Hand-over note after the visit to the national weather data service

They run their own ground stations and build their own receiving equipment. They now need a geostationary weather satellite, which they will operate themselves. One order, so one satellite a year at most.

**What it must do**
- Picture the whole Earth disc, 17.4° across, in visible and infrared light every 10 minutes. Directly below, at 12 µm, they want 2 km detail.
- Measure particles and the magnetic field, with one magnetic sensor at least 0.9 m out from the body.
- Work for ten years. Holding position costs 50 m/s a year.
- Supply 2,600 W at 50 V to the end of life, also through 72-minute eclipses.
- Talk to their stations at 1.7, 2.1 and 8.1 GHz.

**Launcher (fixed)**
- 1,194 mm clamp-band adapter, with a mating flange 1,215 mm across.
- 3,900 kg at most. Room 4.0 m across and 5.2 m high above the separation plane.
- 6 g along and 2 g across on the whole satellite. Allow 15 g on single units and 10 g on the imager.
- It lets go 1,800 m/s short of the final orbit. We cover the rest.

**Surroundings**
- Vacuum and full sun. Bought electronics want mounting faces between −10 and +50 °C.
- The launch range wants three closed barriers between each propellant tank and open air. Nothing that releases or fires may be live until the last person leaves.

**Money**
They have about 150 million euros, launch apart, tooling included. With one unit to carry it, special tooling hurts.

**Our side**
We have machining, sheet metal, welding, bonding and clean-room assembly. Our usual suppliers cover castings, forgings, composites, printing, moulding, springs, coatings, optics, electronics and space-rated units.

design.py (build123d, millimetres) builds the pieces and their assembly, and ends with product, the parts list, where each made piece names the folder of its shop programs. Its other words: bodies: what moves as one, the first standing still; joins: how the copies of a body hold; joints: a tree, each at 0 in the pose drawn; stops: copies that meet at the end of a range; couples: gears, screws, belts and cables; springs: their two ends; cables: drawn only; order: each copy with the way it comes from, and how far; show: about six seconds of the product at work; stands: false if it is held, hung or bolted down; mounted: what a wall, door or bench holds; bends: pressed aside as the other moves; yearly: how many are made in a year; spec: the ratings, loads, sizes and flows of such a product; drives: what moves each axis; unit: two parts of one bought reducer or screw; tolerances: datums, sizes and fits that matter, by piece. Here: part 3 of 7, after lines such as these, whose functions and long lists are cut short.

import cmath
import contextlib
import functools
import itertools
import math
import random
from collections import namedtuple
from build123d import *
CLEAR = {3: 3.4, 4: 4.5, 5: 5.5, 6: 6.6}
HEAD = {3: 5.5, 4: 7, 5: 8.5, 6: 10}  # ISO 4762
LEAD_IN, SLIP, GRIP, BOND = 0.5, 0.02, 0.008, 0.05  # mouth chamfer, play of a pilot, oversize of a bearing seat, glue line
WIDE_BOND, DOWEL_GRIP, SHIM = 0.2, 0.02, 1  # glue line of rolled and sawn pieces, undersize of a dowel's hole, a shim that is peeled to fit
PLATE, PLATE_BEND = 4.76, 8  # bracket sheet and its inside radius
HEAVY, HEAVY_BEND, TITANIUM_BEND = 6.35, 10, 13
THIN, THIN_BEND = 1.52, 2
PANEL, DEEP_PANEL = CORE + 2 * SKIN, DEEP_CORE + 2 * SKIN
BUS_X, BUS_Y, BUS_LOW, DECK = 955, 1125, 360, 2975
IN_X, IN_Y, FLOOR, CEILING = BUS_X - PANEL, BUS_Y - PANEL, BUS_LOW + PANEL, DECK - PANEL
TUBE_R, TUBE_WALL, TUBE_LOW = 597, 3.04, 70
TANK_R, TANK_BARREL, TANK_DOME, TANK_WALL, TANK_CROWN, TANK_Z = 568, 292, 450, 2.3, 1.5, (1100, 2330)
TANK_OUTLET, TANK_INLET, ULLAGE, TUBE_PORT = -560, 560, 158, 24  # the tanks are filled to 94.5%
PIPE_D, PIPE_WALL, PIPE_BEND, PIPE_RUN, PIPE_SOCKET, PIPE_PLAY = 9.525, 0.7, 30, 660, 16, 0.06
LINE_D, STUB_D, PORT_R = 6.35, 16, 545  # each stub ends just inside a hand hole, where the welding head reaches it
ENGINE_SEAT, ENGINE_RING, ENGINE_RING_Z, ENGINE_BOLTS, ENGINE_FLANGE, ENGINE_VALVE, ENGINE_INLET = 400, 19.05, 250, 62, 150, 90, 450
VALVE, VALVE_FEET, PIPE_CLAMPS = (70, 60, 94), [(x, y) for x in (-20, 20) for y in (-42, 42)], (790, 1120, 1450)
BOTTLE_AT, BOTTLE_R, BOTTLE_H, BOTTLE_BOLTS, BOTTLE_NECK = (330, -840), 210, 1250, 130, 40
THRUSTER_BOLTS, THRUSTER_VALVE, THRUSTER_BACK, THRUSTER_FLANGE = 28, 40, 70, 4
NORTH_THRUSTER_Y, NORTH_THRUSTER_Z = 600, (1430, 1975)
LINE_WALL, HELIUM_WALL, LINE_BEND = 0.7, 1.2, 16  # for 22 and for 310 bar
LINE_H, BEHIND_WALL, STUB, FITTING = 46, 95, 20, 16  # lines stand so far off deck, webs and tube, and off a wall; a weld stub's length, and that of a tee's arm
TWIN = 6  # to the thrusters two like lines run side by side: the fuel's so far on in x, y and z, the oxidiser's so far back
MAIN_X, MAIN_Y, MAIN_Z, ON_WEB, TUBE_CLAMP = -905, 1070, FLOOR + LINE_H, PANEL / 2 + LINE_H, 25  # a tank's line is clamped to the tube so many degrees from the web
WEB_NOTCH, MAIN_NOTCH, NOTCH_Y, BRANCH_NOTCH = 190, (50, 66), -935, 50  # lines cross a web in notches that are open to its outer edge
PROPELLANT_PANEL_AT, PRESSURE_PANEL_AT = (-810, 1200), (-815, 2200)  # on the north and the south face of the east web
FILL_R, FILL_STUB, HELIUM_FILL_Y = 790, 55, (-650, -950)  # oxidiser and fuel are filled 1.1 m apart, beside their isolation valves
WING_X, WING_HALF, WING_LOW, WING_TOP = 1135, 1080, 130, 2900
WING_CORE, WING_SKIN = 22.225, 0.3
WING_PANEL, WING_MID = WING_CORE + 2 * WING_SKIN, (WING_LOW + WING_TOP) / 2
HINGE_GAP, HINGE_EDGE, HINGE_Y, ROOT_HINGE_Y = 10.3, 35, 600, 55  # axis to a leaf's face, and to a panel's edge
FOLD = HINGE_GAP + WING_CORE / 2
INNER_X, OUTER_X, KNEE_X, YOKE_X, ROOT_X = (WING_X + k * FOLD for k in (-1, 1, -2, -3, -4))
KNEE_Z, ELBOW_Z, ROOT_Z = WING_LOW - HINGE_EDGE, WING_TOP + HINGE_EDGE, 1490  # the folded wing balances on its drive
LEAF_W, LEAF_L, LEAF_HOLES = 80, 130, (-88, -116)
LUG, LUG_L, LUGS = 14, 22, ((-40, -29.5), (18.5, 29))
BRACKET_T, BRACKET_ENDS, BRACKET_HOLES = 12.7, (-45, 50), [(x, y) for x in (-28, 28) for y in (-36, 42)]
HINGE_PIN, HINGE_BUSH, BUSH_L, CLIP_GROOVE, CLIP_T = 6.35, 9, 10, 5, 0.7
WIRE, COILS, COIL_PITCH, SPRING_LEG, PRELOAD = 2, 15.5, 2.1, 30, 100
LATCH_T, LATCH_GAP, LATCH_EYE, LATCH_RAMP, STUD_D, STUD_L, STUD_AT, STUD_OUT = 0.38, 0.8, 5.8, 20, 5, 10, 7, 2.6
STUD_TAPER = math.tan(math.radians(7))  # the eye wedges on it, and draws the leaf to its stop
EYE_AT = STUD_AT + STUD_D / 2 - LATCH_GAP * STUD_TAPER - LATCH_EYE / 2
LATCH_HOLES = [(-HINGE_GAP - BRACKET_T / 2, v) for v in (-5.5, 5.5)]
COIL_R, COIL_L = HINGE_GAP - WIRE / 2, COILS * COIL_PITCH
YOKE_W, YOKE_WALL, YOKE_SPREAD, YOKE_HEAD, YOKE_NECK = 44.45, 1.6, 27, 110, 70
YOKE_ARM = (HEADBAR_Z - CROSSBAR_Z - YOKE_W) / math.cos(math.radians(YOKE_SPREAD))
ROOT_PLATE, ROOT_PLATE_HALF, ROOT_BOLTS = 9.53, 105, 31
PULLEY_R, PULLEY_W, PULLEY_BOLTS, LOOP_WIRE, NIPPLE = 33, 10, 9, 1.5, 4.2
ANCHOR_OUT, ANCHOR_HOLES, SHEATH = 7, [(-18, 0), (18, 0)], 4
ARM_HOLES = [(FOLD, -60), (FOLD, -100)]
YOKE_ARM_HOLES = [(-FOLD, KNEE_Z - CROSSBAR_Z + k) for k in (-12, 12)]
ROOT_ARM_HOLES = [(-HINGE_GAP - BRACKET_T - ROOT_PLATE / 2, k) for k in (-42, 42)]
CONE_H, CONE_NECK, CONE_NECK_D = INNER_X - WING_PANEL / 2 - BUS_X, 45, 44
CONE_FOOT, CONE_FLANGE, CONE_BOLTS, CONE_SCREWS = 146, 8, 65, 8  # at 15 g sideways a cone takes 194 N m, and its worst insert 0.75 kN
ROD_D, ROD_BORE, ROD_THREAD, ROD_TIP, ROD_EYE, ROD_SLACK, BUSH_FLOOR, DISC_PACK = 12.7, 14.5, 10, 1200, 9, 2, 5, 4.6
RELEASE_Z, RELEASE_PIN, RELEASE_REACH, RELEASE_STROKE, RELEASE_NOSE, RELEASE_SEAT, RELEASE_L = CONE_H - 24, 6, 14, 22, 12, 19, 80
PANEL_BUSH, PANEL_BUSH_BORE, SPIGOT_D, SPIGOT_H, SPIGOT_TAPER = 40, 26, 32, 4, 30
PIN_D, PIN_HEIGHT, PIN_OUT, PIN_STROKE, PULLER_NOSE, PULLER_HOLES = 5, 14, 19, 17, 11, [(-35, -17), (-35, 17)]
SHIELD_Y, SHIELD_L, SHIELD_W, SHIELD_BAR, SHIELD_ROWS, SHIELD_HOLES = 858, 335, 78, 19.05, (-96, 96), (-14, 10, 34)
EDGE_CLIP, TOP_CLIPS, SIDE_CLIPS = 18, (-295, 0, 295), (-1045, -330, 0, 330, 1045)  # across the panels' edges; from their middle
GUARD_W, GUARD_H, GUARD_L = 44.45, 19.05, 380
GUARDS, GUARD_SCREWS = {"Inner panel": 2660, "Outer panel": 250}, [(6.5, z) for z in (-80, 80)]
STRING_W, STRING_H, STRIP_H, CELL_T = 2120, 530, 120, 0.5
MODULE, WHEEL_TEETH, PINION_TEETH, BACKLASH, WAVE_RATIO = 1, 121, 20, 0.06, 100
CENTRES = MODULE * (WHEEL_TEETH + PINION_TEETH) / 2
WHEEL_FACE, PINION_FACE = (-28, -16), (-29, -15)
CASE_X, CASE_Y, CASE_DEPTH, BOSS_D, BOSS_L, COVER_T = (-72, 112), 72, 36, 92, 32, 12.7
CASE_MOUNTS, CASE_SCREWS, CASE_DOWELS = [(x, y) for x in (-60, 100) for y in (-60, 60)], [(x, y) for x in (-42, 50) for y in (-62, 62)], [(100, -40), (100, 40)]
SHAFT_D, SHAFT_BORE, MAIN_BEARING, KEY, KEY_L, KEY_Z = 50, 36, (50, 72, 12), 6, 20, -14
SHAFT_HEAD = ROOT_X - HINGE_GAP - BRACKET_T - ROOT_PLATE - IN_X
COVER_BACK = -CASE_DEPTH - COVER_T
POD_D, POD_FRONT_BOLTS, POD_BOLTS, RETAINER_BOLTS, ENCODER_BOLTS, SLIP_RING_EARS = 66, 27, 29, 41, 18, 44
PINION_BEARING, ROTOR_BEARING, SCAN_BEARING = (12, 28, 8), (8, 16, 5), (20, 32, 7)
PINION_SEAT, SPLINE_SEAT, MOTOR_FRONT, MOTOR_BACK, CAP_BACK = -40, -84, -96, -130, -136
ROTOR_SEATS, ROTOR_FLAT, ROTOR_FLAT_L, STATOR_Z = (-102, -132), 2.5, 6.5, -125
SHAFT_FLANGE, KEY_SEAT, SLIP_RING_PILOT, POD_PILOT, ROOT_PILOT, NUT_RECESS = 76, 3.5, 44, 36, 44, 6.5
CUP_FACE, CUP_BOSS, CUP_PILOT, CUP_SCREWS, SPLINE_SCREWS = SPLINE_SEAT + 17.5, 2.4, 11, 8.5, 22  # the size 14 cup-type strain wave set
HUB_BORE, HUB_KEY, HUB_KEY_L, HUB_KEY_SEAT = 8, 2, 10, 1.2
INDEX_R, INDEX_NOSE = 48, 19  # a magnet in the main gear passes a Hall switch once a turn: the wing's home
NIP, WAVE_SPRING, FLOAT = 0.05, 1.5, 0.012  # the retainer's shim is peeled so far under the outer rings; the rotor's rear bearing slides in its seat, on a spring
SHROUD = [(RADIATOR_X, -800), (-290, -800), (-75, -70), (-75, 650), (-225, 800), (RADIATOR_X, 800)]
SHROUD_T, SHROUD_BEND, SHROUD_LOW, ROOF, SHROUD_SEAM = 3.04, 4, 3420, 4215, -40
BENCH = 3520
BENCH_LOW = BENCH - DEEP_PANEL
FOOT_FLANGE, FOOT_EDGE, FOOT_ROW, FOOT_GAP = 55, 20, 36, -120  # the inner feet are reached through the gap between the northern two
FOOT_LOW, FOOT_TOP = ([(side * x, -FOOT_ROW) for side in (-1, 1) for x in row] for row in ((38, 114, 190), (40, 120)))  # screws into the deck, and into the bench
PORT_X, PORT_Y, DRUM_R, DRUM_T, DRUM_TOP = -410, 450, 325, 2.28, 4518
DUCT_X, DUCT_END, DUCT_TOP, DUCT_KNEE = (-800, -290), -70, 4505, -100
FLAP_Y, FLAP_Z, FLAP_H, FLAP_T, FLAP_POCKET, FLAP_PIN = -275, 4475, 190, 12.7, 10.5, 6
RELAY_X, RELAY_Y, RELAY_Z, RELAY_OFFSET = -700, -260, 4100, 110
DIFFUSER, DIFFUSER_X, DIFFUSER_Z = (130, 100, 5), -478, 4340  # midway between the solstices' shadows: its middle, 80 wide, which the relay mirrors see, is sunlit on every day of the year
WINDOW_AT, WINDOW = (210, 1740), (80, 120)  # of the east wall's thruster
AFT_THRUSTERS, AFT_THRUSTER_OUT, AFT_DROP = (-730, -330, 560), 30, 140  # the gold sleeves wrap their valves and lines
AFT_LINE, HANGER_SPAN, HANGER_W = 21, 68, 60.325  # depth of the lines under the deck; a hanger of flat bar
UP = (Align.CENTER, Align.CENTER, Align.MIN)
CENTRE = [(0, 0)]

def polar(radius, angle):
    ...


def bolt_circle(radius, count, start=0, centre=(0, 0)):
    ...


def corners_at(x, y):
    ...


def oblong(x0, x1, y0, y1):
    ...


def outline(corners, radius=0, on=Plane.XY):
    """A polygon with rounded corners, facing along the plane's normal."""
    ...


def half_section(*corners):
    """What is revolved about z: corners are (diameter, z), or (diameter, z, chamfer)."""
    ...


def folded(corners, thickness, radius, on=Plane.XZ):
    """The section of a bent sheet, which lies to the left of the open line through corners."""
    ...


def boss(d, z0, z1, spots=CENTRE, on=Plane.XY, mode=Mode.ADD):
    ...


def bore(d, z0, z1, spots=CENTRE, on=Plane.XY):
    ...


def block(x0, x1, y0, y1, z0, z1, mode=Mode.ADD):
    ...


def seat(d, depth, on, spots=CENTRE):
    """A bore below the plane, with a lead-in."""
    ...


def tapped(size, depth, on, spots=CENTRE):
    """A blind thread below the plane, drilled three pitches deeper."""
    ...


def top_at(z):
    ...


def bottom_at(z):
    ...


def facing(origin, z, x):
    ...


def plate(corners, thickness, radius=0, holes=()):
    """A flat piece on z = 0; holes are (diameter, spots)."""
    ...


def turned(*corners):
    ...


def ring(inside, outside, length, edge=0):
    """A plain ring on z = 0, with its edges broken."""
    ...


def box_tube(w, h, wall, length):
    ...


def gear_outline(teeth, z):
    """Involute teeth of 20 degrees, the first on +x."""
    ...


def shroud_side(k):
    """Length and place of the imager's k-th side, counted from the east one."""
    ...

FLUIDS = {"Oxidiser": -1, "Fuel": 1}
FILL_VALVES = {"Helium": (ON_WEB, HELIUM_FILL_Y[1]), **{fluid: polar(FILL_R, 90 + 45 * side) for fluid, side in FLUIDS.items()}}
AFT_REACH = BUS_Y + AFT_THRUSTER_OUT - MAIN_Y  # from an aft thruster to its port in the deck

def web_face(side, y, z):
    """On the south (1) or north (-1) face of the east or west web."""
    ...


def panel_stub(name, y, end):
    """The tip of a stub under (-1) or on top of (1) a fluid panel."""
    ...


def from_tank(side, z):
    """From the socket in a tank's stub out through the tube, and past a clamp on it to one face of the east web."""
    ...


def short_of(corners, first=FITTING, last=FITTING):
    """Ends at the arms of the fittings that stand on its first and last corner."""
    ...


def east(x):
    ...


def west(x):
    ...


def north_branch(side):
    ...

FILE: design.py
def west_window_line(side):
    """The east one's twin, half a turn on; it changes sides with the other fluid's on its way."""
    shifts = [(1, 1, 1), (1, 1, 1), (1, -1, 1), (-1, -1, 1), (-1, -1, 1)]
    return [Vector(-x, -y, z) + Vector(shift) * side * TWIN for (x, y, z), shift in zip(WINDOW_LINE, shifts)]


FLUID_PANELS = {"Propellant panel": web_face(-1, *PROPELLANT_PANEL_AT), "Pressure panel": web_face(1, *PRESSURE_PANEL_AT)}
TANK_LINE_Y = (ON_WEB * math.sin(math.radians(TUBE_CLAMP)) - TUBE_R - LINE_H) / math.cos(math.radians(TUBE_CLAMP))
RISER_X, NORTH_TEE, BOTTLE_TIP, FILL_TIP = BEHIND_WALL - IN_X, (MAIN_X, ON_WEB, MAIN_Z), FLOOR + BOTTLE_H + BOTTLE_NECK + STUB, BUS_LOW + FILL_STUB
WINDOW_LINE = short_of([east(ON_WEB), (ON_WEB, -MAIN_Y, WINDOW_AT[1]), (ON_WEB, BEHIND_WALL - IN_Y, WINDOW_AT[1]), (WINDOW_AT[0], BEHIND_WALL - IN_Y, WINDOW_AT[1]),
                        (WINDOW_AT[0], THRUSTER_BACK + STUB - THIN - BUS_Y, WINDOW_AT[1])], last=0)
LINES = {  # the corners of each; of two like lines, those of their middle
    "Helium fill line": [panel_stub("Pressure panel", HELIUM_FILL_Y[0], -1), *[(ON_WEB, y, FILL_TIP + FILL_STUB) for y in HELIUM_FILL_Y], (*FILL_VALVES["Helium"], FILL_TIP)],
    "Bottle line": [panel_stub("Pressure panel", BOTTLE_AT[1], -1), (ON_WEB, BOTTLE_AT[1], BOTTLE_TIP + 200), (*BOTTLE_AT, BOTTLE_TIP + 50), (*BOTTLE_AT, BOTTLE_TIP)],
    "Oxidiser helium line": [panel_stub("Pressure panel", NOTCH_Y, -1), *[(side * ON_WEB, y, NORTH_THRUSTER_Z[1]) for side, y in ((1, NOTCH_Y), (-1, NOTCH_Y), (-1, TANK_LINE_Y))],
                             *from_tank(-1, TANK_Z[0] + TANK_INLET)[::-1]],
    "Fuel helium line": [panel_stub("Pressure panel", TANK_LINE_Y, 1), *from_tank(1, TANK_Z[1] + TANK_INLET)[::-1]],
    "Oxidiser line": [panel_stub("Propellant panel", TANK_LINE_Y, -1), *from_tank(-1, TANK_Z[0] + TANK_OUTLET)[::-1]],
    "Fuel line": [panel_stub("Propellant panel", NOTCH_Y, 1), *[(side * ON_WEB, y, ROOT_Z) for side, y in ((-1, NOTCH_Y), (1, NOTCH_Y), (1, TANK_LINE_Y))], *from_tank(1, TANK_Z[1] + TANK_OUTLET)[::-1]],
    "Fill line": [(PIPE_RUN + VALVE[0] / 2 + STUB, 0, ENGINE_INLET), (FILL_R, 0, ENGINE_INLET), (FILL_R, 0, FILL_TIP)],
    "Supply line": short_of([panel_stub("Propellant panel", NOTCH_Y, -1), (-ON_WEB, NOTCH_Y, MAIN_Z), east(-ON_WEB)], first=0),
    "Web main line": short_of([east(-ON_WEB), east(ON_WEB)]),
    "Long main line": short_of([east(ON_WEB), east(AFT_THRUSTERS[2])]),
    "East main line": short_of([east(-ON_WEB), east(AFT_THRUSTERS[1])]),
    "Short main line": short_of([east(AFT_THRUSTERS[1]), east(AFT_THRUSTERS[0])]),
    "East corner line": short_of([east(AFT_THRUSTERS[0]), east(MAIN_X), NORTH_TEE]),
    "West corner line": short_of([NORTH_TEE, west(MAIN_X), west(-AFT_THRUSTERS[2])]),
    "West main line": short_of([west(-ON_WEB), west(-AFT_THRUSTERS[1])]),
    "East window line": WINDOW_LINE,
    **{f"West {fluid.lower()} line": west_window_line(side) for fluid, side in FLUIDS.items()},
    "Lower riser line": short_of([NORTH_TEE, (RISER_X, ON_WEB, MAIN_Z), (RISER_X, ON_WEB, NORTH_THRUSTER_Z[0])]),
    "Upper riser line": short_of([(RISER_X, ON_WEB, z) for z in NORTH_THRUSTER_Z]),
    "East branch line": north_branch(-1),
    "West branch line": north_branch(1),
    "Aft line": short_of([(0, AFT_REACH, BUS_LOW - MAIN_Z), (0, AFT_REACH, AFT_LINE), (0, 0, AFT_LINE), (0, 0, AFT_DROP - THRUSTER_BACK - STUB)], last=0),
}
LINE_WALLS = {name: HELIUM_WALL if name in ("Helium fill line", "Bottle line") else LINE_WALL for name in LINES}
TWINS = [Pos(side * TWIN, side * TWIN, side * TWIN) for side in FLUIDS.values()]
PANEL_STUBS = {"Pressure panel": [(LINES[name][0], LINE_WALLS[name]) for name in ("Helium fill line", "Bottle line", "Oxidiser helium line", "Fuel helium line")],
               "Propellant panel": [(tip, LINE_WALL) for tip in (LINES["Oxidiser line"][0], LINES["Fuel line"][0], *[LINES["Supply line"][0] + twin.position for twin in TWINS])]}
FITTINGS = {"Weld elbow": [(0, 0, 1), (1, 0, 0)], "Weld tee": [(0, 0, 1), (1, 0, 0), (-1, 0, 0)], "Weld cross": [(0, 0, 1), (1, 0, 0), (-1, 0, 0), (0, 0, -1)]}
DECK_CLAMPS = {"east": (-830, -490, -170, 170, 490), "north": (-940, -600, -250, 130, 470, 740, 1000), "west": (-800, -460, -105, 240, 560)}
WINDOW_CLAMPS, RISER_CLAMPS, SUPPLY_CLAMP, BRANCH_CLAMP = (760, 1080, 1370, 1660), (750, 1080, 1350, 1700), 750, 280
WEB_CLAMPS = {  # on the east web: its face, y, z, and the line's turn from level
    "Helium fill line": [*[(1, HELIUM_FILL_Y[0], z, -90) for z in (1900, 1560, 1200, 850, 520)], (1, -800, FILL_TIP + FILL_STUB, 0)],
    "Bottle line": [(1, BOTTLE_AT[1], 1930, 90)],
    "Oxidiser helium line": [(-1, -820, NORTH_THRUSTER_Z[1], 0), (-1, TANK_LINE_Y, 1800, 90)],
    "Fuel helium line": [(1, TANK_LINE_Y, 2740, 90)],
    "Oxidiser line": [(-1, TANK_LINE_Y, 690, 90)],
    "Fuel line": [(1, -850, ROOT_Z, 0), (1, TANK_LINE_Y, 1630, -90)],
}


def bent_line(name):
    corners = LINES[name]
    with BuildPart() as part:
        with BuildLine() as path:
            FilletPolyline(*corners, radius=LINE_BEND) if len(corners) > 2 else Line(*corners)
        with BuildSketch(Plane(corners[0], z_dir=Vector(corners[1]) - Vector(corners[0]))):
            Circle(LINE_D / 2)
            Circle(LINE_D / 2 - LINE_WALLS[name], mode=Mode.SUBTRACT)
        sweep(path=path.wire())
    return part.part


def make_helium_fill_line():
    return bent_line("Helium fill line")


def make_bottle_line():
    return bent_line("Bottle line")


def make_oxidiser_helium_line():
    return bent_line("Oxidiser helium line")


def make_fuel_helium_line():
    return bent_line("Fuel helium line")


def make_oxidiser_line():
    return bent_line("Oxidiser line")


def make_fuel_line():
    return bent_line("Fuel line")


def make_fill_line():
    return bent_line("Fill line")


def make_supply_line():
    return bent_line("Supply line")


def make_web_main_line():
    return bent_line("Web main line")


def make_long_main_line():
    return bent_line("Long main line")


def make_east_main_line():
    return bent_line("East main line")


def make_short_main_line():
    return bent_line("Short main line")


def make_east_corner_line():
    return bent_line("East corner line")


def make_west_corner_line():
    return bent_line("West corner line")


def make_west_main_line():
    return bent_line("West main line")


def make_east_window_line():
    return bent_line("East window line")


def make_west_oxidiser_line():
    return bent_line("West oxidiser line")


def make_west_fuel_line():
    return bent_line("West fuel line")


def make_lower_riser_line():
    return bent_line("Lower riser line")


def make_upper_riser_line():
    return bent_line("Upper riser line")


def make_east_branch_line():
    return bent_line("East branch line")


def make_west_branch_line():
    return bent_line("West branch line")


def make_aft_line():
    return bent_line("Aft line")


def make_fitting(name):
    arms = [Plane((0, 0, 0), z_dir=arm) for arm in FITTINGS[name]]
    with BuildPart() as part:
        Box(9, 9, 9)
        for arm in arms:
            boss(LINE_D, 0, FITTING, on=arm)
        Box(5.5, 5.5, 5.5, mode=Mode.SUBTRACT)
        for arm in arms:
            bore(LINE_D - 2 * LINE_WALL, 0, FITTING, on=arm)
    return part.part


def make_line_clamp(height, twin=0):  # bonded on z = 0; the lines run along x, and snap in from +y
    half, foot = twin + 8, round(height / 4.5)
    with BuildPart() as part:
        block(-foot, foot, -twin - foot, twin + foot, 0, 3)
        block(-5, 5, -half, half, 0, height + half)
        for side in {-twin, twin}:
            bore(LINE_D, -5, 5, [(side, height + side)], Plane.YZ)
            block(-5, 5, side, half, height + side - LINE_D / 2, height + side + LINE_D / 2, Mode.SUBTRACT)
    return part.part


# ================================================================ hinges
# A hinge turns about y; shut, its leaves hang toward -z, the first on the -x side.
def hinge_lugs():
    for y0, y1 in LUGS:
        block(-HINGE_GAP, LUG / 2, y0, y1, -LUG_L, 0)
        block(-LUG / 2, LUG / 2, y0, y1, 0, LUG / 2)
    bore(HINGE_BUSH, -LEAF_W, LEAF_W, on=Plane.XZ)


LEAF_BACK = facing((-HINGE_GAP - WING_CORE, 0, 0), (-1, 0, 0), (0, -1, 0))
BRACKET_FACE = facing((-HINGE_GAP, 0, 0), (1, 0, 0), (0, 1, 0))
LEAF_SIDE, BRACKET_SIDE = facing((-FOLD, LEAF_W / 2, 0), (0, 1, 0), (0, 0, 1)), facing((0, LEAF_W / 2, FOLD), (0, 1, 0), (1, 0, 0))  # where a latch is screwed on

STUD_SIDE = facing((-FOLD, -LEAF_W / 2, -STUD_AT), (0, -1, 0), (1, 0, 0))


def make_hinge_leaf():
    with BuildPart() as part:
        block(-HINGE_GAP - WING_CORE, -HINGE_GAP, -LEAF_W / 2, LEAF_W / 2, -LEAF_L, 0)
        hinge_lugs()
        extrude(outline(oblong(-32, 32, -76, -26), 8, LEAF_BACK), -17, mode=Mode.SUBTRACT)
        tapped(4, 8, LEAF_SIDE, LATCH_HOLES)
        bore(STUD_D - DOWEL_GRIP, -STUD_L, 0, on=STUD_SIDE)
        bore(5, -WING_CORE, 0, [(0, z) for z in LEAF_HOLES], LEAF_BACK)
    return part.part


def hinge_bracket(stop):
    with BuildPart() as part:
        extrude(outline(oblong(-LEAF_W / 2, LEAF_W / 2, *BRACKET_ENDS), 4, BRACKET_FACE), -BRACKET_T)
        for y0, y1 in LUGS:
            block(-HINGE_GAP, LUG / 2, y0, y1, -LUG_L, LUG / 2)
        bore(HINGE_BUSH, -LEAF_W, LEAF_W, on=Plane.XZ)
        if stop:
            block(-HINGE_GAP, 0, -10, 10, 16, 32)
            tapped(4, 8, BRACKET_SIDE, LATCH_HOLES)
        bore(CLEAR[5], -BRACKET_T, 0, BRACKET_HOLES, BRACKET_FACE)
    return part.part


def make_stop_bracket():  # its block stops the leaf at 90 degrees
    return hinge_bracket(True)


def make_cover_bracket():
    return hinge_bracket(False)


def make_latch_spring():  # At the end of the swing the other leaf's stud lifts its ramp, and drops into its eye
    knee, (run, rise) = STUD_AT + 6, polar(10.5, LATCH_RAMP)
    with BuildPart() as part:
        extrude(folded([(-23, 0), (knee, 0), (knee + run, rise)], LATCH_T, THIN_BEND), 20, both=True)
        plan = [(-25, -10.5), (-11, -10.5), (-7, -5), (-2, -5), (1, -8), (25, -8), (25, 15), (6, 15), (-2, 5), (-7, 5), (-11, 10.5), (-25, 10.5)]
        extrude(outline(plan, 1.5), 10, both=True, mode=Mode.INTERSECT)
        bore(CLEAR[4], 0, LATCH_T, LATCH_HOLES)
        bore(LATCH_EYE, 0, LATCH_T, [(EYE_AT, 0)])
    return part.part


def make_latch_stud():
    return turned((0, 0), (STUD_D + 0.01, 0, 0.4), (STUD_D + 0.01, STUD_L - STUD_OUT), (STUD_D - 2 * STUD_OUT * STUD_TAPER, STUD_L, 0.4), (0, STUD_L))


CLIP_Y = LEAF_W / 2 + 0.25


def make_hinge_pin():
    end = [(HINGE_PIN, CLIP_Y), (CLIP_GROOVE, CLIP_Y), (CLIP_GROOVE, CLIP_Y + CLIP_T + 0.05), (HINGE_PIN, CLIP_Y + CLIP_T + 0.05), (HINGE_PIN, CLIP_Y + 3, 0.6), (0, CLIP_Y + 3)]
    return turned(*[(d, -z, *edge) for d, z, *edge in end[::-1]], *end)


def make_hinge_bush():
    return ring(HINGE_PIN + 0.09, HINGE_BUSH + 0.04, BUSH_L, 0.3)


def make_flap_bush():
    return ring(FLAP_PIN + 0.1, HINGE_BUSH + 0.04, BUSH_L, 0.3)


def make_spring_arbor():
    return ring(HINGE_PIN + 0.25, 15, 2 * LUGS[1][0] - 1, LEAD_IN)


def make_hinge_spring():
    with BuildPart() as part:
        boss(2 * COIL_R + WIRE, -(COIL_L + WIRE) / 2, (COIL_L + WIRE) / 2, on=Plane.XZ)
        bore(2 * COIL_R - WIRE, -COIL_L, COIL_L, on=Plane.XZ)
        boss(WIRE, -SPRING_LEG, -1, [(COIL_R, -COIL_L / 2), (-COIL_R, COIL_L / 2)])
    return part.part


# ================================================================ wing
def make_yoke_crossbar():
    return box_tube(YOKE_W, WING_CORE, YOKE_WALL, 2 * WING_HALF)


def make_yoke_headbar():
    return box_tube(YOKE_W, WING_CORE, YOKE_WALL, 2 * YOKE_HEAD)


def mitred_tube(w, h, length, mitre):
    with BuildPart() as part:
        add(box_tube(w, h, YOKE_WALL, length + w))
        x, z = polar(1, 90 + mitre)
        split(bisect_by=Plane((0, 0, length / 2), z_dir=(x, 0, z)), keep=Keep.BOTTOM)
        split(bisect_by=Plane((0, 0, -length / 2), z_dir=(x, 0, z)), keep=Keep.TOP)
    return part.part


def make_yoke_arm():
    return mitred_tube(YOKE_W, WING_CORE, YOKE_ARM, YOKE_SPREAD)


def make_foot_gusset():  # about the middle of the crossbar, over a leaf
    return plate([(-45, -110), (45, -110), (110, -22), (110, 22), (70, 130), (-70, 130), (-110, 22), (-110, -22)], THIN, 6)


def make_head_gusset():
    return plate([(-150, -130), (150, -130), (110, 22), (100, 95), (-100, 95), (-110, 22)], THIN, 6)


def make_yoke_plug():
    with BuildPart() as part:
        extrude(outline(corners_at(YOKE_W / 2 - YOKE_WALL - WIDE_BOND, WING_CORE / 2 - YOKE_WALL - WIDE_BOND), 2), -25)
        tapped(4, 12, Plane.XY, [(-12, 0), (12, 0)])
    return part.part


def make_root_plate():
    with BuildPart() as part:
        extrude(outline(corners_at(ROOT_PLATE_HALF, 55), 4), ROOT_PLATE)
        seat(ROOT_PILOT, ROOT_PLATE, top_at(ROOT_PLATE))
        bore(CLEAR[5], 0, ROOT_PLATE, bolt_circle(ROOT_BOLTS, 4, 45))
        bore(10, ROOT_PLATE - 5.5, ROOT_PLATE, bolt_circle(ROOT_BOLTS, 4, 45))
        bore(5, 0, ROOT_PLATE, [(side * ROOT_HINGE_Y + x, y) for side in (-1, 1) for x, y in BRACKET_HOLES])
        tapped(4, 9, facing((ROOT_PLATE_HALF, 0, ROOT_PLATE / 2), (1, 0, 0), (0, 1, 0)), [(y, 0) for _, y in ROOT_ARM_HOLES])
    return part.part


def pulley_arm(holes, corners):
    """Carries a pulley on a hinge line, at the origin."""
    return plate(corners, PLATE, 6, [(CLEAR[4], holes), (4, bolt_circle(PULLEY_BOLTS, 2)), (8, CENTRE)])


def make_panel_pulley_arm():
    return pulley_arm(ARM_HOLES, [(-17, 17), (-17, -12), (FOLD - 10, -50), (FOLD - 10, -110), (FOLD + 10, -110), (FOLD + 10, -25), (17, 17)])


def make_yoke_pulley_arm():
    low = YOKE_ARM_HOLES[0][1] - 10
    return pulley_arm(YOKE_ARM_HOLES, [(17, 17), (17, -12), (10 - FOLD, -50), (10 - FOLD, low), (-FOLD - 10, low), (-FOLD - 10, -25), (-17, 17)])


def make_root_pulley_arm():
    x = ROOT_ARM_HOLES[0][0]
    return pulley_arm(ROOT_ARM_HOLES, [(17, 15), (17, -15), (x + 8, -52), (x - 9, -52), (x - 9, 52), (x + 8, 52)])


def pulley(radius):
    root = 2 * radius - LOOP_WIRE - 0.2
    with BuildPart() as part:
        revolve(half_section((0, -4), (8 - 2 * SLIP, -4, LEAD_IN), (8 - 2 * SLIP, 0), (2 * radius + 4, 0, LEAD_IN), (2 * radius + 4, 3), (root, 3), (root, 7),
                             (2 * radius + 4, 7), (2 * radius + 4, PULLEY_W, LEAD_IN), (0, PULLEY_W)), Axis.Z)
        bore(CLEAR[4], 0, PULLEY_W, bolt_circle(PULLEY_BOLTS, 2))
        bore(NIPPLE, 0, PULLEY_W, [(0, radius - 2)])
    return part.part


def make_large_pulley():
    return pulley(PULLEY_R)


def make_small_pulley():
    return pulley(PULLEY_R / 2)


def make_sheath_anchor():  # its stem is welded on the end of a yoke bar
    stem, half = WING_CORE / 2 - 2, ANCHOR_HOLES[1][0] + 7
    return plate([(-stem, -20), (stem, -20), (stem, -6.5), (half, -6.5), (half, 6.5), (-half, 6.5), (-half, -6.5), (-stem, -6.5)], PLATE, 2, [(5, ANCHOR_HOLES)])


ADJUSTER_THREAD, ADJUSTER_SOCKET = 7, 9


def make_sheath_adjuster():  # M5, with its lock nut on z = 0
    return turned((2, -ADJUSTER_THREAD), (5, -ADJUSTER_THREAD, 0.5), (5, 0), (9, 0), (9, 3), (5, 3), (5, 7), (8, 7), (8, 19), (SHEATH + 0.2, 19), (SHEATH + 0.2, ADJUSTER_SOCKET), (2, ADJUSTER_SOCKET))


def make_damper_rotor():  # rotary viscous damper; its arm goes to the outer panel
    with BuildPart() as part:
        extrude(outline([(-10, 10), (-10, -8), (FOLD - 9, -50), (FOLD - 9, -108), (FOLD + 9, -108), (FOLD + 9, -25), (10, 10)], 4), -PLATE)
        boss(16, -24, 0)
        bore(CLEAR[4], -PLATE, 0, ARM_HOLES)
    return part.part


def make_damper_case():  # its arm goes to the inner panel
    holes = [(-x, y) for x, y in ARM_HOLES]
    with BuildPart() as part:
        boss(70, -30, -10)
        block(-FOLD - 9, -FOLD + 9, -108, -20, -14.76, -10)
        block(-FOLD - 9, -FOLD + 9, -108, -50, -10, 0)
        bore(16.05, -24.05, 0)
        bore(CLEAR[4], -15, 0, holes)
    return part.part


def spigot(z):
    """A taper that carries the folded wing's weight across a hold-down, and lets go freely."""
    return [(SPIGOT_D, z), (SPIGOT_D - 2 * SPIGOT_H * math.tan(math.radians(SPIGOT_TAPER)), z + SPIGOT_H)]


def spigot_seat(z, inward):
    mouth = SPIGOT_D + 0.1
    return [(mouth, z), (PANEL_BUSH_BORE, z + inward * (mouth - PANEL_BUSH_BORE) / 2 / math.tan(math.radians(SPIGOT_TAPER)))]


RELEASE_AXIS = facing((0, 0, RELEASE_Z), (1, 0, 0), (0, 0, 1))


CONE_HOLES = bolt_circle(CONE_BOLTS, CONE_SCREWS, 180 / CONE_SCREWS)


def cone_blank():
    root = 2 * CONE_BOLTS - 18
    return turned((root - 10, 0), (CONE_FOOT, 0, LEAD_IN), (CONE_FOOT, CONE_FLANGE), (root, CONE_FLANGE), (CONE_NECK_D, CONE_H - CONE_NECK), (CONE_NECK_D, CONE_H, LEAD_IN), *spigot(CONE_H),
                  (ROD_BORE, CONE_H + SPIGOT_H, 1), (ROD_BORE, CONE_H - CONE_NECK), (25, CONE_H - CONE_NECK), (25, 70), (54, 70), (root - 10, CONE_FLANGE))


def make_hold_down_cone():  # its neck is the clevis in which the release pin lies in double shear
    with BuildPart() as part:
        add(cone_blank())
        bore(CLEAR[5], 0, CONE_FLANGE, CONE_HOLES)
        bore(20, RELEASE_SEAT, CONE_NECK_D, on=RELEASE_AXIS)
        bore(RELEASE_NOSE, 0, RELEASE_SEAT, on=RELEASE_AXIS)
        bore(RELEASE_PIN + 0.1, -CONE_NECK_D, 0, on=RELEASE_AXIS)
    return part.part


RELEASE_PISTON = 30


def make_release_case():  # z runs out from the cone's axis; its nose is threaded
    with BuildPart() as part:
        with BuildSketch(top_at(RELEASE_SEAT + 5)):
            RegularPolygon(11, 6, major_radius=False)
        extrude(amount=10)
        revolve(half_section((0, 9), (RELEASE_NOSE, 9, 1), (RELEASE_NOSE, RELEASE_SEAT), (19, RELEASE_SEAT), (19, RELEASE_L, 1), (0, RELEASE_L)), Axis.Z)
        bore(RELEASE_PIN + 0.04, 0, RELEASE_PISTON)
        bore(12.1, RELEASE_PISTON, RELEASE_PISTON + 6 + RELEASE_STROKE)
    return part.part


def make_release_pin():
    return turned((0, -RELEASE_REACH), (RELEASE_PIN, -RELEASE_REACH, 0.8), (RELEASE_PIN, RELEASE_PISTON), (12, RELEASE_PISTON), (12, RELEASE_PISTON + 6), (0, RELEASE_PISTON + 6))


ROD_FOOT, WING_FACE = BUS_X + RELEASE_Z - ROD_EYE, OUTER_X + WING_PANEL / 2
ROD_L, ROD_SHOULDER = ROD_TIP - ROD_FOOT, WING_FACE - BUSH_FLOOR - ROD_SLACK - ROD_FOOT


ROD_NUT, ROD_CAP_D, ROD_CAP_L, ROD_CAP_THREAD = 8.4, 18, 32, 21


def make_rod_cap():  # jams the nut, and covers the rod's thread
    with BuildPart() as part:
        add(turned((0, 0), (ROD_CAP_D, 0, LEAD_IN), (ROD_CAP_D, ROD_CAP_L, 2), (0, ROD_CAP_L)))
        tapped(ROD_THREAD, ROD_CAP_THREAD, bottom_at(0))
    return part.part


def make_tie_rod():  # a tommy bar in its tip turns the eye to the pin, and holds it while the nut is torqued
    with BuildPart() as part:
        revolve(half_section((0, 0), (ROD_D, 0, 1.5), (ROD_D, ROD_SHOULDER), (ROD_THREAD, ROD_SHOULDER), (ROD_THREAD, ROD_L, 1), (0, ROD_L)), Axis.Z)
        bore(RELEASE_PIN + 0.1, -ROD_D, ROD_D, [(0, ROD_EYE)], Plane.YZ)
        bore(3.2, -ROD_D, ROD_D, [(0, ROD_L - 6)], Plane.YZ)
    return part.part


BUSH_TOP = HINGE_GAP - WING_SKIN  # two bushes meet between the folded panels
BUSH_OUTSIDE = [(PANEL_BUSH, -WING_PANEL, LEAD_IN), (PANEL_BUSH, 0), (56, 0), (56, 3), (PANEL_BUSH, 3), (PANEL_BUSH, BUSH_TOP, LEAD_IN)]


def make_panel_bush():  # hard-anodised, so that it can't cold-weld to the spigots on either side
    return turned(*spigot_seat(-WING_PANEL, 1)[::-1], *BUSH_OUTSIDE, *spigot_seat(BUSH_TOP, -1))


def make_spigot_bush():  # the tie rod's nut bears on its floor
    floor = BUSH_FLOOR - WING_PANEL
    return turned((ROD_THREAD + 0.5, -WING_PANEL), *BUSH_OUTSIDE, *spigot(BUSH_TOP), (ROD_BORE, BUSH_TOP + SPIGOT_H), (ROD_BORE, floor), (ROD_THREAD + 0.5, floor))


PIN_AXIS = facing((0, 0, PIN_HEIGHT), (1, 0, 0), (0, 1, 0))
PISTON = -PULLER_NOSE - 10


def make_puller_case():  # the pin points along +x, across the origin
    with BuildPart() as part:
        block(-62, -PULLER_NOSE - 11, -22, 22, 0, 4)
        block(-62, -PULLER_NOSE, -8, 8, 0, PIN_HEIGHT)
        boss(22, -62, -PULLER_NOSE, on=PIN_AXIS)
        bore(12.1, PISTON - PIN_STROKE, PISTON + 6, on=PIN_AXIS)
        bore(PIN_D + 0.04, PISTON, 0, on=PIN_AXIS)
        bore(CLEAR[4], 0, 4, PULLER_HOLES)
    return part.part


def make_puller_pin():
    with BuildPart() as part:
        boss(12, PISTON, PISTON + 6, on=PIN_AXIS)
        boss(PIN_D, PISTON, PIN_OUT - PULLER_NOSE, on=PIN_AXIS)
    return part.part


SHIELD_BAR_ENDS, SHIELD_BAR_W = (-22, 47), 63.5


def make_shield_bar():  # its end is mitred to let the outer panel swing past
    start, end = SHIELD_BAR_ENDS
    with BuildPart() as part:
        extrude(outline([(start, 0), (end - SHIELD_BAR, 0), (end, SHIELD_BAR), (start, SHIELD_BAR)], on=Plane.XZ), SHIELD_BAR_W / 2, both=True)
        tapped(4, 7.5, top_at(SHIELD_BAR), [(x, 0) for x in SHIELD_HOLES])
    return part.part


def make_hinge_shield():
    return plate(oblong(-29, SHIELD_W - 29, -SHIELD_L / 2, SHIELD_L / 2), THIN, 2, [(CLEAR[4], list(itertools.product(SHIELD_HOLES, SHIELD_ROWS)))])


def make_edge_clip():  # sprung over both skins; the panel's edge is at z = 0
    with BuildPart() as part:
        block(-WING_PANEL / 2 - 0.8, WING_PANEL / 2 + 0.8, -EDGE_CLIP / 2, EDGE_CLIP / 2, -12, 0.8)
        block(-WING_PANEL / 2, WING_PANEL / 2, -EDGE_CLIP, EDGE_CLIP, -12, 0, Mode.SUBTRACT)
    return part.part


def make_loop_guard():
    with BuildPart() as part:
        add(box_tube(GUARD_W, GUARD_H, YOKE_WALL, GUARD_L))
        bore(CLEAR[4], -GUARD_H, 0, GUARD_SCREWS, Plane.XZ)
        bore(HEAD[4] + 0.8, 0, GUARD_H, GUARD_SCREWS, Plane.XZ)  # the head passes the outer wall
    return part.part


def make_junction_box():
    with BuildPart() as part:
        extrude(outline(corners_at(40, 30), 4), 14)
    return part.part


def make_cell_string(width, height, columns, rows):  # gallium arsenide cells under cover glass, on their film
    with BuildPart() as part:
        with GridLocations(width / columns, height / rows, columns, rows):
            Box(width / columns - 4, height / rows - 4, CELL_T, align=UP)
        Box(width, height, CELL_T / 2, align=UP)
    return part.part


# ================================================================ wing drive
POD = [(CENTRES, 0)]
CASE_PLAN = oblong(*CASE_X, -CASE_Y, CASE_Y)
SLIP_RING_HOLES = bolt_circle(SLIP_RING_EARS, 2, 90)
BOSS_FACE = BOSS_L - SHIM  # the outer rings stand proud of it


def make_gear_case():
    with BuildPart() as part:
        extrude(outline(CASE_PLAN, 12), -CASE_DEPTH)
        boss(BOSS_D, 0, BOSS_FACE)
        bore(MODULE * (WHEEL_TEETH + 2) + 4, -CASE_DEPTH, -10)
        bore(30, -CASE_DEPTH, -10, POD)
        bore(65, -10, BOSS_L)
        seat(MAIN_BEARING[1], 2 * MAIN_BEARING[2] - SHIM, top_at(BOSS_FACE))
        tapped(3, 7, top_at(BOSS_FACE), bolt_circle(RETAINER_BOLTS, 4, 45))
        bore(CLEAR[5], -CASE_DEPTH, 0, CASE_MOUNTS)
        tapped(4, 10, bottom_at(-CASE_DEPTH), CASE_SCREWS)
        bore(4 - DOWEL_GRIP, -CASE_DEPTH, -CASE_DEPTH + 10, CASE_DOWELS)
    return part.part


def make_gear_cover():
    with BuildPart() as part:
        extrude(outline(CASE_PLAN, 12, top_at(COVER_BACK)), COVER_T)
        bore(74, -CASE_DEPTH - NUT_RECESS, -CASE_DEPTH)
        seat(SLIP_RING_PILOT, COVER_T, bottom_at(COVER_BACK))
        seat(POD_PILOT, PINION_SEAT - COVER_BACK, bottom_at(COVER_BACK), POD)
        bore(24, COVER_BACK, -CASE_DEPTH, POD)
        pod_screws = bolt_circle(POD_FRONT_BOLTS, 4, 45, POD[0])
        bore(CLEAR[4], COVER_BACK, -CASE_DEPTH, CASE_SCREWS + pod_screws)
        bore(8, -CASE_DEPTH - 4.5, -CASE_DEPTH, pod_screws)
        bore(CLEAR[5], COVER_BACK, -CASE_DEPTH, CASE_MOUNTS)
        bore(4, COVER_BACK, -CASE_DEPTH, SLIP_RING_HOLES)
        bore(5, COVER_BACK, -CASE_DEPTH, [(-INDEX_R, 0)])
        bore(4.03, COVER_BACK, -CASE_DEPTH, CASE_DOWELS)
    return part.part


def make_bearing_retainer():  # its bore is the labyrinth round the shaft
    with BuildPart() as part:
        revolve(half_section((65, 0), (BOSS_D, 0, LEAD_IN), (BOSS_D, 6, LEAD_IN), (56.6, 6, LEAD_IN), (56.6, 1.5), (65, 1.5)), Axis.Z)
        bore(CLEAR[3], 0, 6, bolt_circle(RETAINER_BOLTS, 4, 45))
    return part.part


def make_retainer_shim():  # leaves of 0.025
    return plate_disc(BOSS_D - 1, SHIM - NIP, [(MAIN_BEARING[1] + 1, CENTRE), (CLEAR[3], bolt_circle(RETAINER_BOLTS, 4, 45))])


SHAFT_END, SHAFT_RELIEF = -41, (-30, -27)


def make_wing_shaft():
    with BuildPart() as part:
        revolve(half_section((SHAFT_BORE, SHAFT_END, LEAD_IN), (SHAFT_D, SHAFT_END, 1), (SHAFT_D, SHAFT_RELIEF[0]), (47.7, SHAFT_RELIEF[0]), (47.7, SHAFT_RELIEF[1]), (SHAFT_D + GRIP, SHAFT_RELIEF[1]),
                             (SHAFT_D + GRIP, BOSS_L), (56, BOSS_L), (56, SHAFT_HEAD - 16), (SHAFT_FLANGE, SHAFT_HEAD - 16, LEAD_IN), (SHAFT_FLANGE, SHAFT_HEAD, LEAD_IN),
                             (ROOT_PILOT - SLIP, SHAFT_HEAD), (ROOT_PILOT - SLIP, SHAFT_HEAD + 3, LEAD_IN), (SHAFT_BORE, SHAFT_HEAD + 3, 1)), Axis.Z)
        bore(5, SHAFT_HEAD - 16, SHAFT_HEAD, bolt_circle(ROOT_BOLTS, 4, 45))
        with BuildSketch(facing((-SHAFT_D / 2, 0, KEY_Z), (-1, 0, 0), (0, 0, 1))):
            SlotOverall(KEY_L, KEY)
        extrude(amount=-KEY_SEAT, mode=Mode.SUBTRACT)
    return part.part


def make_key(size, length):  # DIN 6885 A
    with BuildPart() as part:
        with BuildSketch():
            SlotOverall(length - 0.1, size - SLIP)
        extrude(amount=size)
    return part.part


KEYWAY_TO = SHAFT_D / 2 + 2.8


def wheel_blank(grinding_stock=0):
    tip, hub = MODULE * (WHEEL_TEETH + 2), SHAFT_D + SLIP - grinding_stock
    return turned((hub, WHEEL_FACE[0], LEAD_IN), (tip, WHEEL_FACE[0]), (tip, WHEEL_FACE[1]), (62, WHEEL_FACE[1]), (62, 0, LEAD_IN), (hub, 0, LEAD_IN))


def make_main_gear():  # air-hardened, then ground in the bore
    with BuildPart() as part:
        add(wheel_blank())
        extrude(gear_outline(WHEEL_TEETH, WHEEL_FACE[0]), -WHEEL_FACE[0], dir=(0, 0, 1), mode=Mode.INTERSECT)
        block(0, KEYWAY_TO, -KEY / 2, KEY / 2, WHEEL_FACE[0], 0, Mode.SUBTRACT)
        bore(4.1, WHEEL_FACE[0], WHEEL_FACE[0] + 3, [(INDEX_R, 0)])
    return part.part


def make_shaft_spacer():
    return ring(SHAFT_D + 0.05, 57, BOSS_L - 2 * MAIN_BEARING[2], 0.3)


def make_lock_nut():  # KM10
    with BuildPart() as part:
        revolve(half_section((SHAFT_D, 0), (70, 0, 2), (70, 11, 2), (SHAFT_D, 11)), Axis.Z)
        with PolarLocations(35, 4):
            Box(5, 6, 11, align=UP, mode=Mode.SUBTRACT)
    return part.part


PINION_NECK, PINION_JOURNAL = PINION_SEAT - 2 * PINION_BEARING[2], PINION_BEARING[0] + 0.012  # m5
HUB_END = CUP_FACE - 2
PINION_END, HUB_KEY_Z = HUB_END + 0.5, PINION_NECK - 6


def pinion_blank(grinding_stock=0):
    tip, journal = MODULE * (PINION_TEETH + 2), PINION_JOURNAL + grinding_stock
    return turned((0, PINION_END), (HUB_BORE - SLIP, PINION_END, 0.4), (HUB_BORE - SLIP, PINION_NECK + 0.5), (journal, PINION_NECK + 0.5, 0.4 + grinding_stock / 2), (journal, PINION_SEAT),
                  (16, PINION_SEAT), (16, PINION_FACE[0]), (tip, PINION_FACE[0]), (tip, PINION_FACE[1]), (0, PINION_FACE[1]))


def make_pinion():  # its teeth are induction-hardened, then its journal is ground
    with BuildPart() as part:
        add(pinion_blank())
        extrude(gear_outline(PINION_TEETH, PINION_END), -PINION_END, dir=(0, 0, 1), mode=Mode.INTERSECT)
        tapped(3, 9, bottom_at(PINION_END))
        with BuildSketch(facing((HUB_BORE / 2, 0, HUB_KEY_Z), (1, 0, 0), (0, 0, 1))):
            SlotOverall(HUB_KEY_L, HUB_KEY)
        extrude(amount=-HUB_KEY_SEAT, mode=Mode.SUBTRACT)
    return part.part


def hub_blank():
    return turned((HUB_BORE, HUB_END), (CUP_PILOT - SLIP, HUB_END, 0.3), (CUP_PILOT - SLIP, CUP_FACE), (27, CUP_FACE, 0.3), (27, PINION_NECK - 2.5, 0.3), (16, PINION_NECK - 2.5), (16, PINION_NECK), (HUB_BORE, PINION_NECK, 0.3))


HUB_KEYWAY_TO = HUB_BORE / 2 + HUB_KEY - HUB_KEY_SEAT + 0.1


def make_flexspline_hub():  # keyed on the pinion, where it also clamps the bearings
    with BuildPart() as part:
        add(hub_blank())
        bore(4, CUP_FACE, PINION_NECK, bolt_circle(CUP_SCREWS, 6, 30))
        block(0, HUB_KEYWAY_TO, -HUB_KEY / 2, HUB_KEY / 2, HUB_END, PINION_NECK, Mode.SUBTRACT)
    return part.part


def make_reducer_housing():
    with BuildPart() as part:
        revolve(half_section((28 - GRIP, PINION_SEAT, LEAD_IN), (POD_PILOT - SLIP, PINION_SEAT, LEAD_IN), (POD_PILOT - SLIP, COVER_BACK), (POD_D, COVER_BACK, LEAD_IN), (POD_D, MOTOR_FRONT, LEAD_IN), (50, MOTOR_FRONT, LEAD_IN),
                             (50, SPLINE_SEAT), (38, SPLINE_SEAT), (38, PINION_NECK - 2), (24, PINION_NECK - 2), (24, PINION_NECK), (28 - GRIP, PINION_NECK)), Axis.Z)
        tapped(4, 9, top_at(COVER_BACK), bolt_circle(POD_FRONT_BOLTS, 4, 45))
        tapped(3, 11, bottom_at(MOTOR_FRONT), bolt_circle(POD_BOLTS, 4, 45))
        tapped(3, 7, bottom_at(SPLINE_SEAT), bolt_circle(SPLINE_SCREWS, 6))
    return part.part


def make_circular_spline():
    with BuildPart() as part:
        add(ring(36.2, 50 - SLIP, 6, LEAD_IN))
        bore(3.5, 0, 6, bolt_circle(SPLINE_SCREWS, 6))
    return part.part


def make_flexspline():
    with BuildPart() as part:
        revolve(half_section((CUP_PILOT, CUP_FACE), (23, CUP_FACE), (23, CUP_FACE - 1), (36, CUP_FACE - 1), (36, SPLINE_SEAT - 6), (34.4, SPLINE_SEAT - 6), (34.4, CUP_FACE - 1.8), (25, CUP_FACE - 1.8),
                             (25, CUP_FACE - CUP_BOSS), (CUP_PILOT, CUP_FACE - CUP_BOSS)), Axis.Z)
        bore(CLEAR[4], CUP_FACE - CUP_BOSS, CUP_FACE, bolt_circle(CUP_SCREWS, 6, 30))
    return part.part


def make_index_sensor():
    return turned((0, -8), (8, -8, 0.5), (8, 0), (5, 0), (5, INDEX_NOSE, 0.4), (0, INDEX_NOSE))


def d_bore(d, flat, z0, z1):
    with BuildSketch(top_at(z0)) as hole:
        Circle(d / 2)
        with Locations((flat, 0)):
            Rectangle(d, d, align=(Align.MIN, Align.CENTER), mode=Mode.SUBTRACT)
    extrude(hole.sketch, z1 - z0, mode=Mode.SUBTRACT)


def make_wave_generator():
    with BuildPart() as part:
        boss(34.3, SPLINE_SEAT - 5.5, SPLINE_SEAT + 1)
        d_bore(6, ROTOR_FLAT + SLIP, SPLINE_SEAT - 6, SPLINE_SEAT + 1)
    return part.part


def make_motor_housing():
    with BuildPart() as part:
        revolve(half_section((13, MOTOR_FRONT + 2), (50 - SLIP, MOTOR_FRONT + 2, LEAD_IN), (50 - SLIP, MOTOR_FRONT), (POD_D, MOTOR_FRONT, LEAD_IN), (POD_D, MOTOR_BACK, LEAD_IN), (48, MOTOR_BACK, LEAD_IN),
                             (48, STATOR_Z + 20), (40, STATOR_Z + 20), (40, ROTOR_SEATS[0]), (16 - GRIP, ROTOR_SEATS[0], LEAD_IN), (16 - GRIP, ROTOR_SEATS[0] + 5), (13, ROTOR_SEATS[0] + 5)), Axis.Z)
        bore(CLEAR[3], MOTOR_BACK, MOTOR_FRONT, bolt_circle(POD_BOLTS, 4, 45))
    return part.part


MOTOR_LEAD = [(0, -21)]


def make_motor_cap():
    with BuildPart() as part:
        revolve(half_section((ROTOR_BEARING[1] + FLOAT, MOTOR_BACK + 3, LEAD_IN), (48 - SLIP, MOTOR_BACK + 3, LEAD_IN), (48 - SLIP, MOTOR_BACK), (POD_D, MOTOR_BACK, LEAD_IN), (POD_D, CAP_BACK, LEAD_IN),
                             (12, CAP_BACK), (12, ROTOR_SEATS[1] - WAVE_SPRING), (ROTOR_BEARING[1] + FLOAT, ROTOR_SEATS[1] - WAVE_SPRING)), Axis.Z)
        bore(CLEAR[3], CAP_BACK, MOTOR_BACK, bolt_circle(POD_BOLTS, 4, 45))
        bore(3, CAP_BACK, MOTOR_BACK + 3, bolt_circle(ENCODER_BOLTS, 2))
        bore(4, CAP_BACK, MOTOR_BACK + 3, MOTOR_LEAD)
    return part.part


def make_wave_spring():
    return ring(12.4, ROTOR_BEARING[1] - 0.3, WAVE_SPRING)


def rotor_blank():
    return turned((0, CAP_BACK - 10), (6 - SLIP, CAP_BACK - 10, 0.4), (6 - SLIP, CAP_BACK - 4), (8 + GRIP, CAP_BACK - 4, 0.4), (8 + GRIP, ROTOR_SEATS[1] + 5), (10, ROTOR_SEATS[1] + 5, 0.3), (10, ROTOR_SEATS[0], 0.3),
                  (8 + GRIP, ROTOR_SEATS[0]), (8 + GRIP, SPLINE_SEAT - 5.5, 0.4), (6 - SLIP, SPLINE_SEAT - 5.5), (6 - SLIP, SPLINE_SEAT + 1, 0.4), (0, SPLINE_SEAT + 1))


def make_rotor_shaft():
    with BuildPart() as part:
        add(rotor_blank())
        block(ROTOR_FLAT, 4, -4, 4, SPLINE_SEAT + 1 - ROTOR_FLAT_L, SPLINE_SEAT + 1, Mode.SUBTRACT)
    return part.part


def make_stepper_stator():
    return ring(26.6, 48 - 2 * SLIP, 20, LEAD_IN)


def make_stepper_rotor():
    return ring(10 + 2 * SLIP, 26, 20, 0.3)


def make_step_encoder():
    with BuildPart() as part:
        extrude(outline(corners_at(22, 17), 8, top_at(CAP_BACK)), -14)
        bore(27, CAP_BACK - 11, CAP_BACK)
        bore(CLEAR[3], CAP_BACK - 14, CAP_BACK, bolt_circle(ENCODER_BOLTS, 2))
    return part.part


def make_step_disc():  # 200 lines
    return turned((6.02, CAP_BACK - 4), (26, CAP_BACK - 4), (26, CAP_BACK - 5), (11, CAP_BACK - 5), (11, CAP_BACK - 10), (6.02, CAP_BACK - 10))


SLIP_RING_END = -135


def make_slip_ring_stator():
    with BuildPart() as part:
        revolve(half_section((30.2, COVER_BACK + 4), (SLIP_RING_PILOT - SLIP, COVER_BACK + 4, LEAD_IN), (SLIP_RING_PILOT - SLIP, COVER_BACK), (62, COVER_BACK), (62, SLIP_RING_END, 2), (0, SLIP_RING_END), (0, -122), (30.2, -122)), Axis.Z)
        extrude(outline(corners_at(7, SLIP_RING_EARS + 7), 4, top_at(COVER_BACK)), -4)
        bore(30.2, -122, COVER_BACK)
        bore(CLEAR[4], COVER_BACK - 4, COVER_BACK, SLIP_RING_HOLES)
    return part.part


def make_slip_ring_rotor():
    return turned((0, -121), (30, -121), (30, SHAFT_END - 1), (SHAFT_BORE - 2 * SLIP, SHAFT_END - 1), (SHAFT_BORE - 2 * SLIP, SHAFT_END + 18, LEAD_IN), (0, SHAFT_END + 18))


# ================================================================ imager
def make_imager_foot():  # a titanium flexure blade, stiff in its own plane; at 10 g sideways it takes 4.3 kN, its end screws pull 2.7 kN on solid bars, and its flanges bend at 160 MPa
    height, low, top = BENCH_LOW - DECK, FOOT_LOW[-1][0] + FOOT_EDGE, FOOT_TOP[-1][0] + FOOT_EDGE
    with BuildPart() as part:
        extrude(folded([(-FOOT_FLANGE, 0), (HEAVY / 2, 0), (HEAVY / 2, height), (-FOOT_FLANGE, height)], HEAVY, TITANIUM_BEND, Plane.YZ), low, both=True)
        for side in (-1, 1):
            extrude(outline([(side * low, 45), (side * top, height - 45), (side * top, height), (side * low, height)], on=Plane.XZ), FOOT_FLANGE, both=True, mode=Mode.SUBTRACT)
        extrude(outline([(-115, 70), (115, 70), (0, height - 140)], 20, Plane.XZ), HEAVY, both=True, mode=Mode.SUBTRACT)
        bore(CLEAR[6], 0, HEAVY, FOOT_LOW)
        bore(CLEAR[6], height - HEAVY, height, FOOT_TOP)
    return part.part


SHROUD_SCREWS = {0: (130, 480), 1: (150, 610), 2: (150, 570), 4: (200, 550)}

def shroud(corners, sides):
    with BuildPart() as part:
        extrude(folded(corners, SHROUD_T, SHROUD_BEND, top_at(SHROUD_LOW)), ROOF - SHROUD_T - SHROUD_LOW, dir=(0, 0, 1))
        for k in sides:
            bore(CLEAR[5], -SHROUD_T, 0, [(u, BENCH - DEEP_PANEL / 2) for u in SHROUD_SCREWS[k]], Plane(shroud_side(k)[1]))
    return part.part


def make_east_shroud():
    return shroud([*SHROUD[:3], (SHROUD[2][0], SHROUD_SEAM)], (0, 1))


def make_west_shroud():
    return shroud([(SHROUD[2][0], SHROUD_SEAM), *SHROUD[3:]], (2, 4))


RELAYS = [Vector(RELAY_X, PORT_Y, RELAY_Z), Vector(DIFFUSER_X, RELAY_Y, RELAY_Z), Vector(DIFFUSER_X, DUCT_END - DIFFUSER[2], DIFFUSER_Z)]  # the line of sight: two mirrors, and the diffuser
SUN_PORT = DIFFUSER_X, RELAY_Y + (RELAYS[2].Y - RELAY_Y) * (ROOF - RELAY_Z) / (DIFFUSER_Z - RELAY_Z)
ROOF_PORTS = [(-180, FLAP_Y + 40), (-225, 160)]
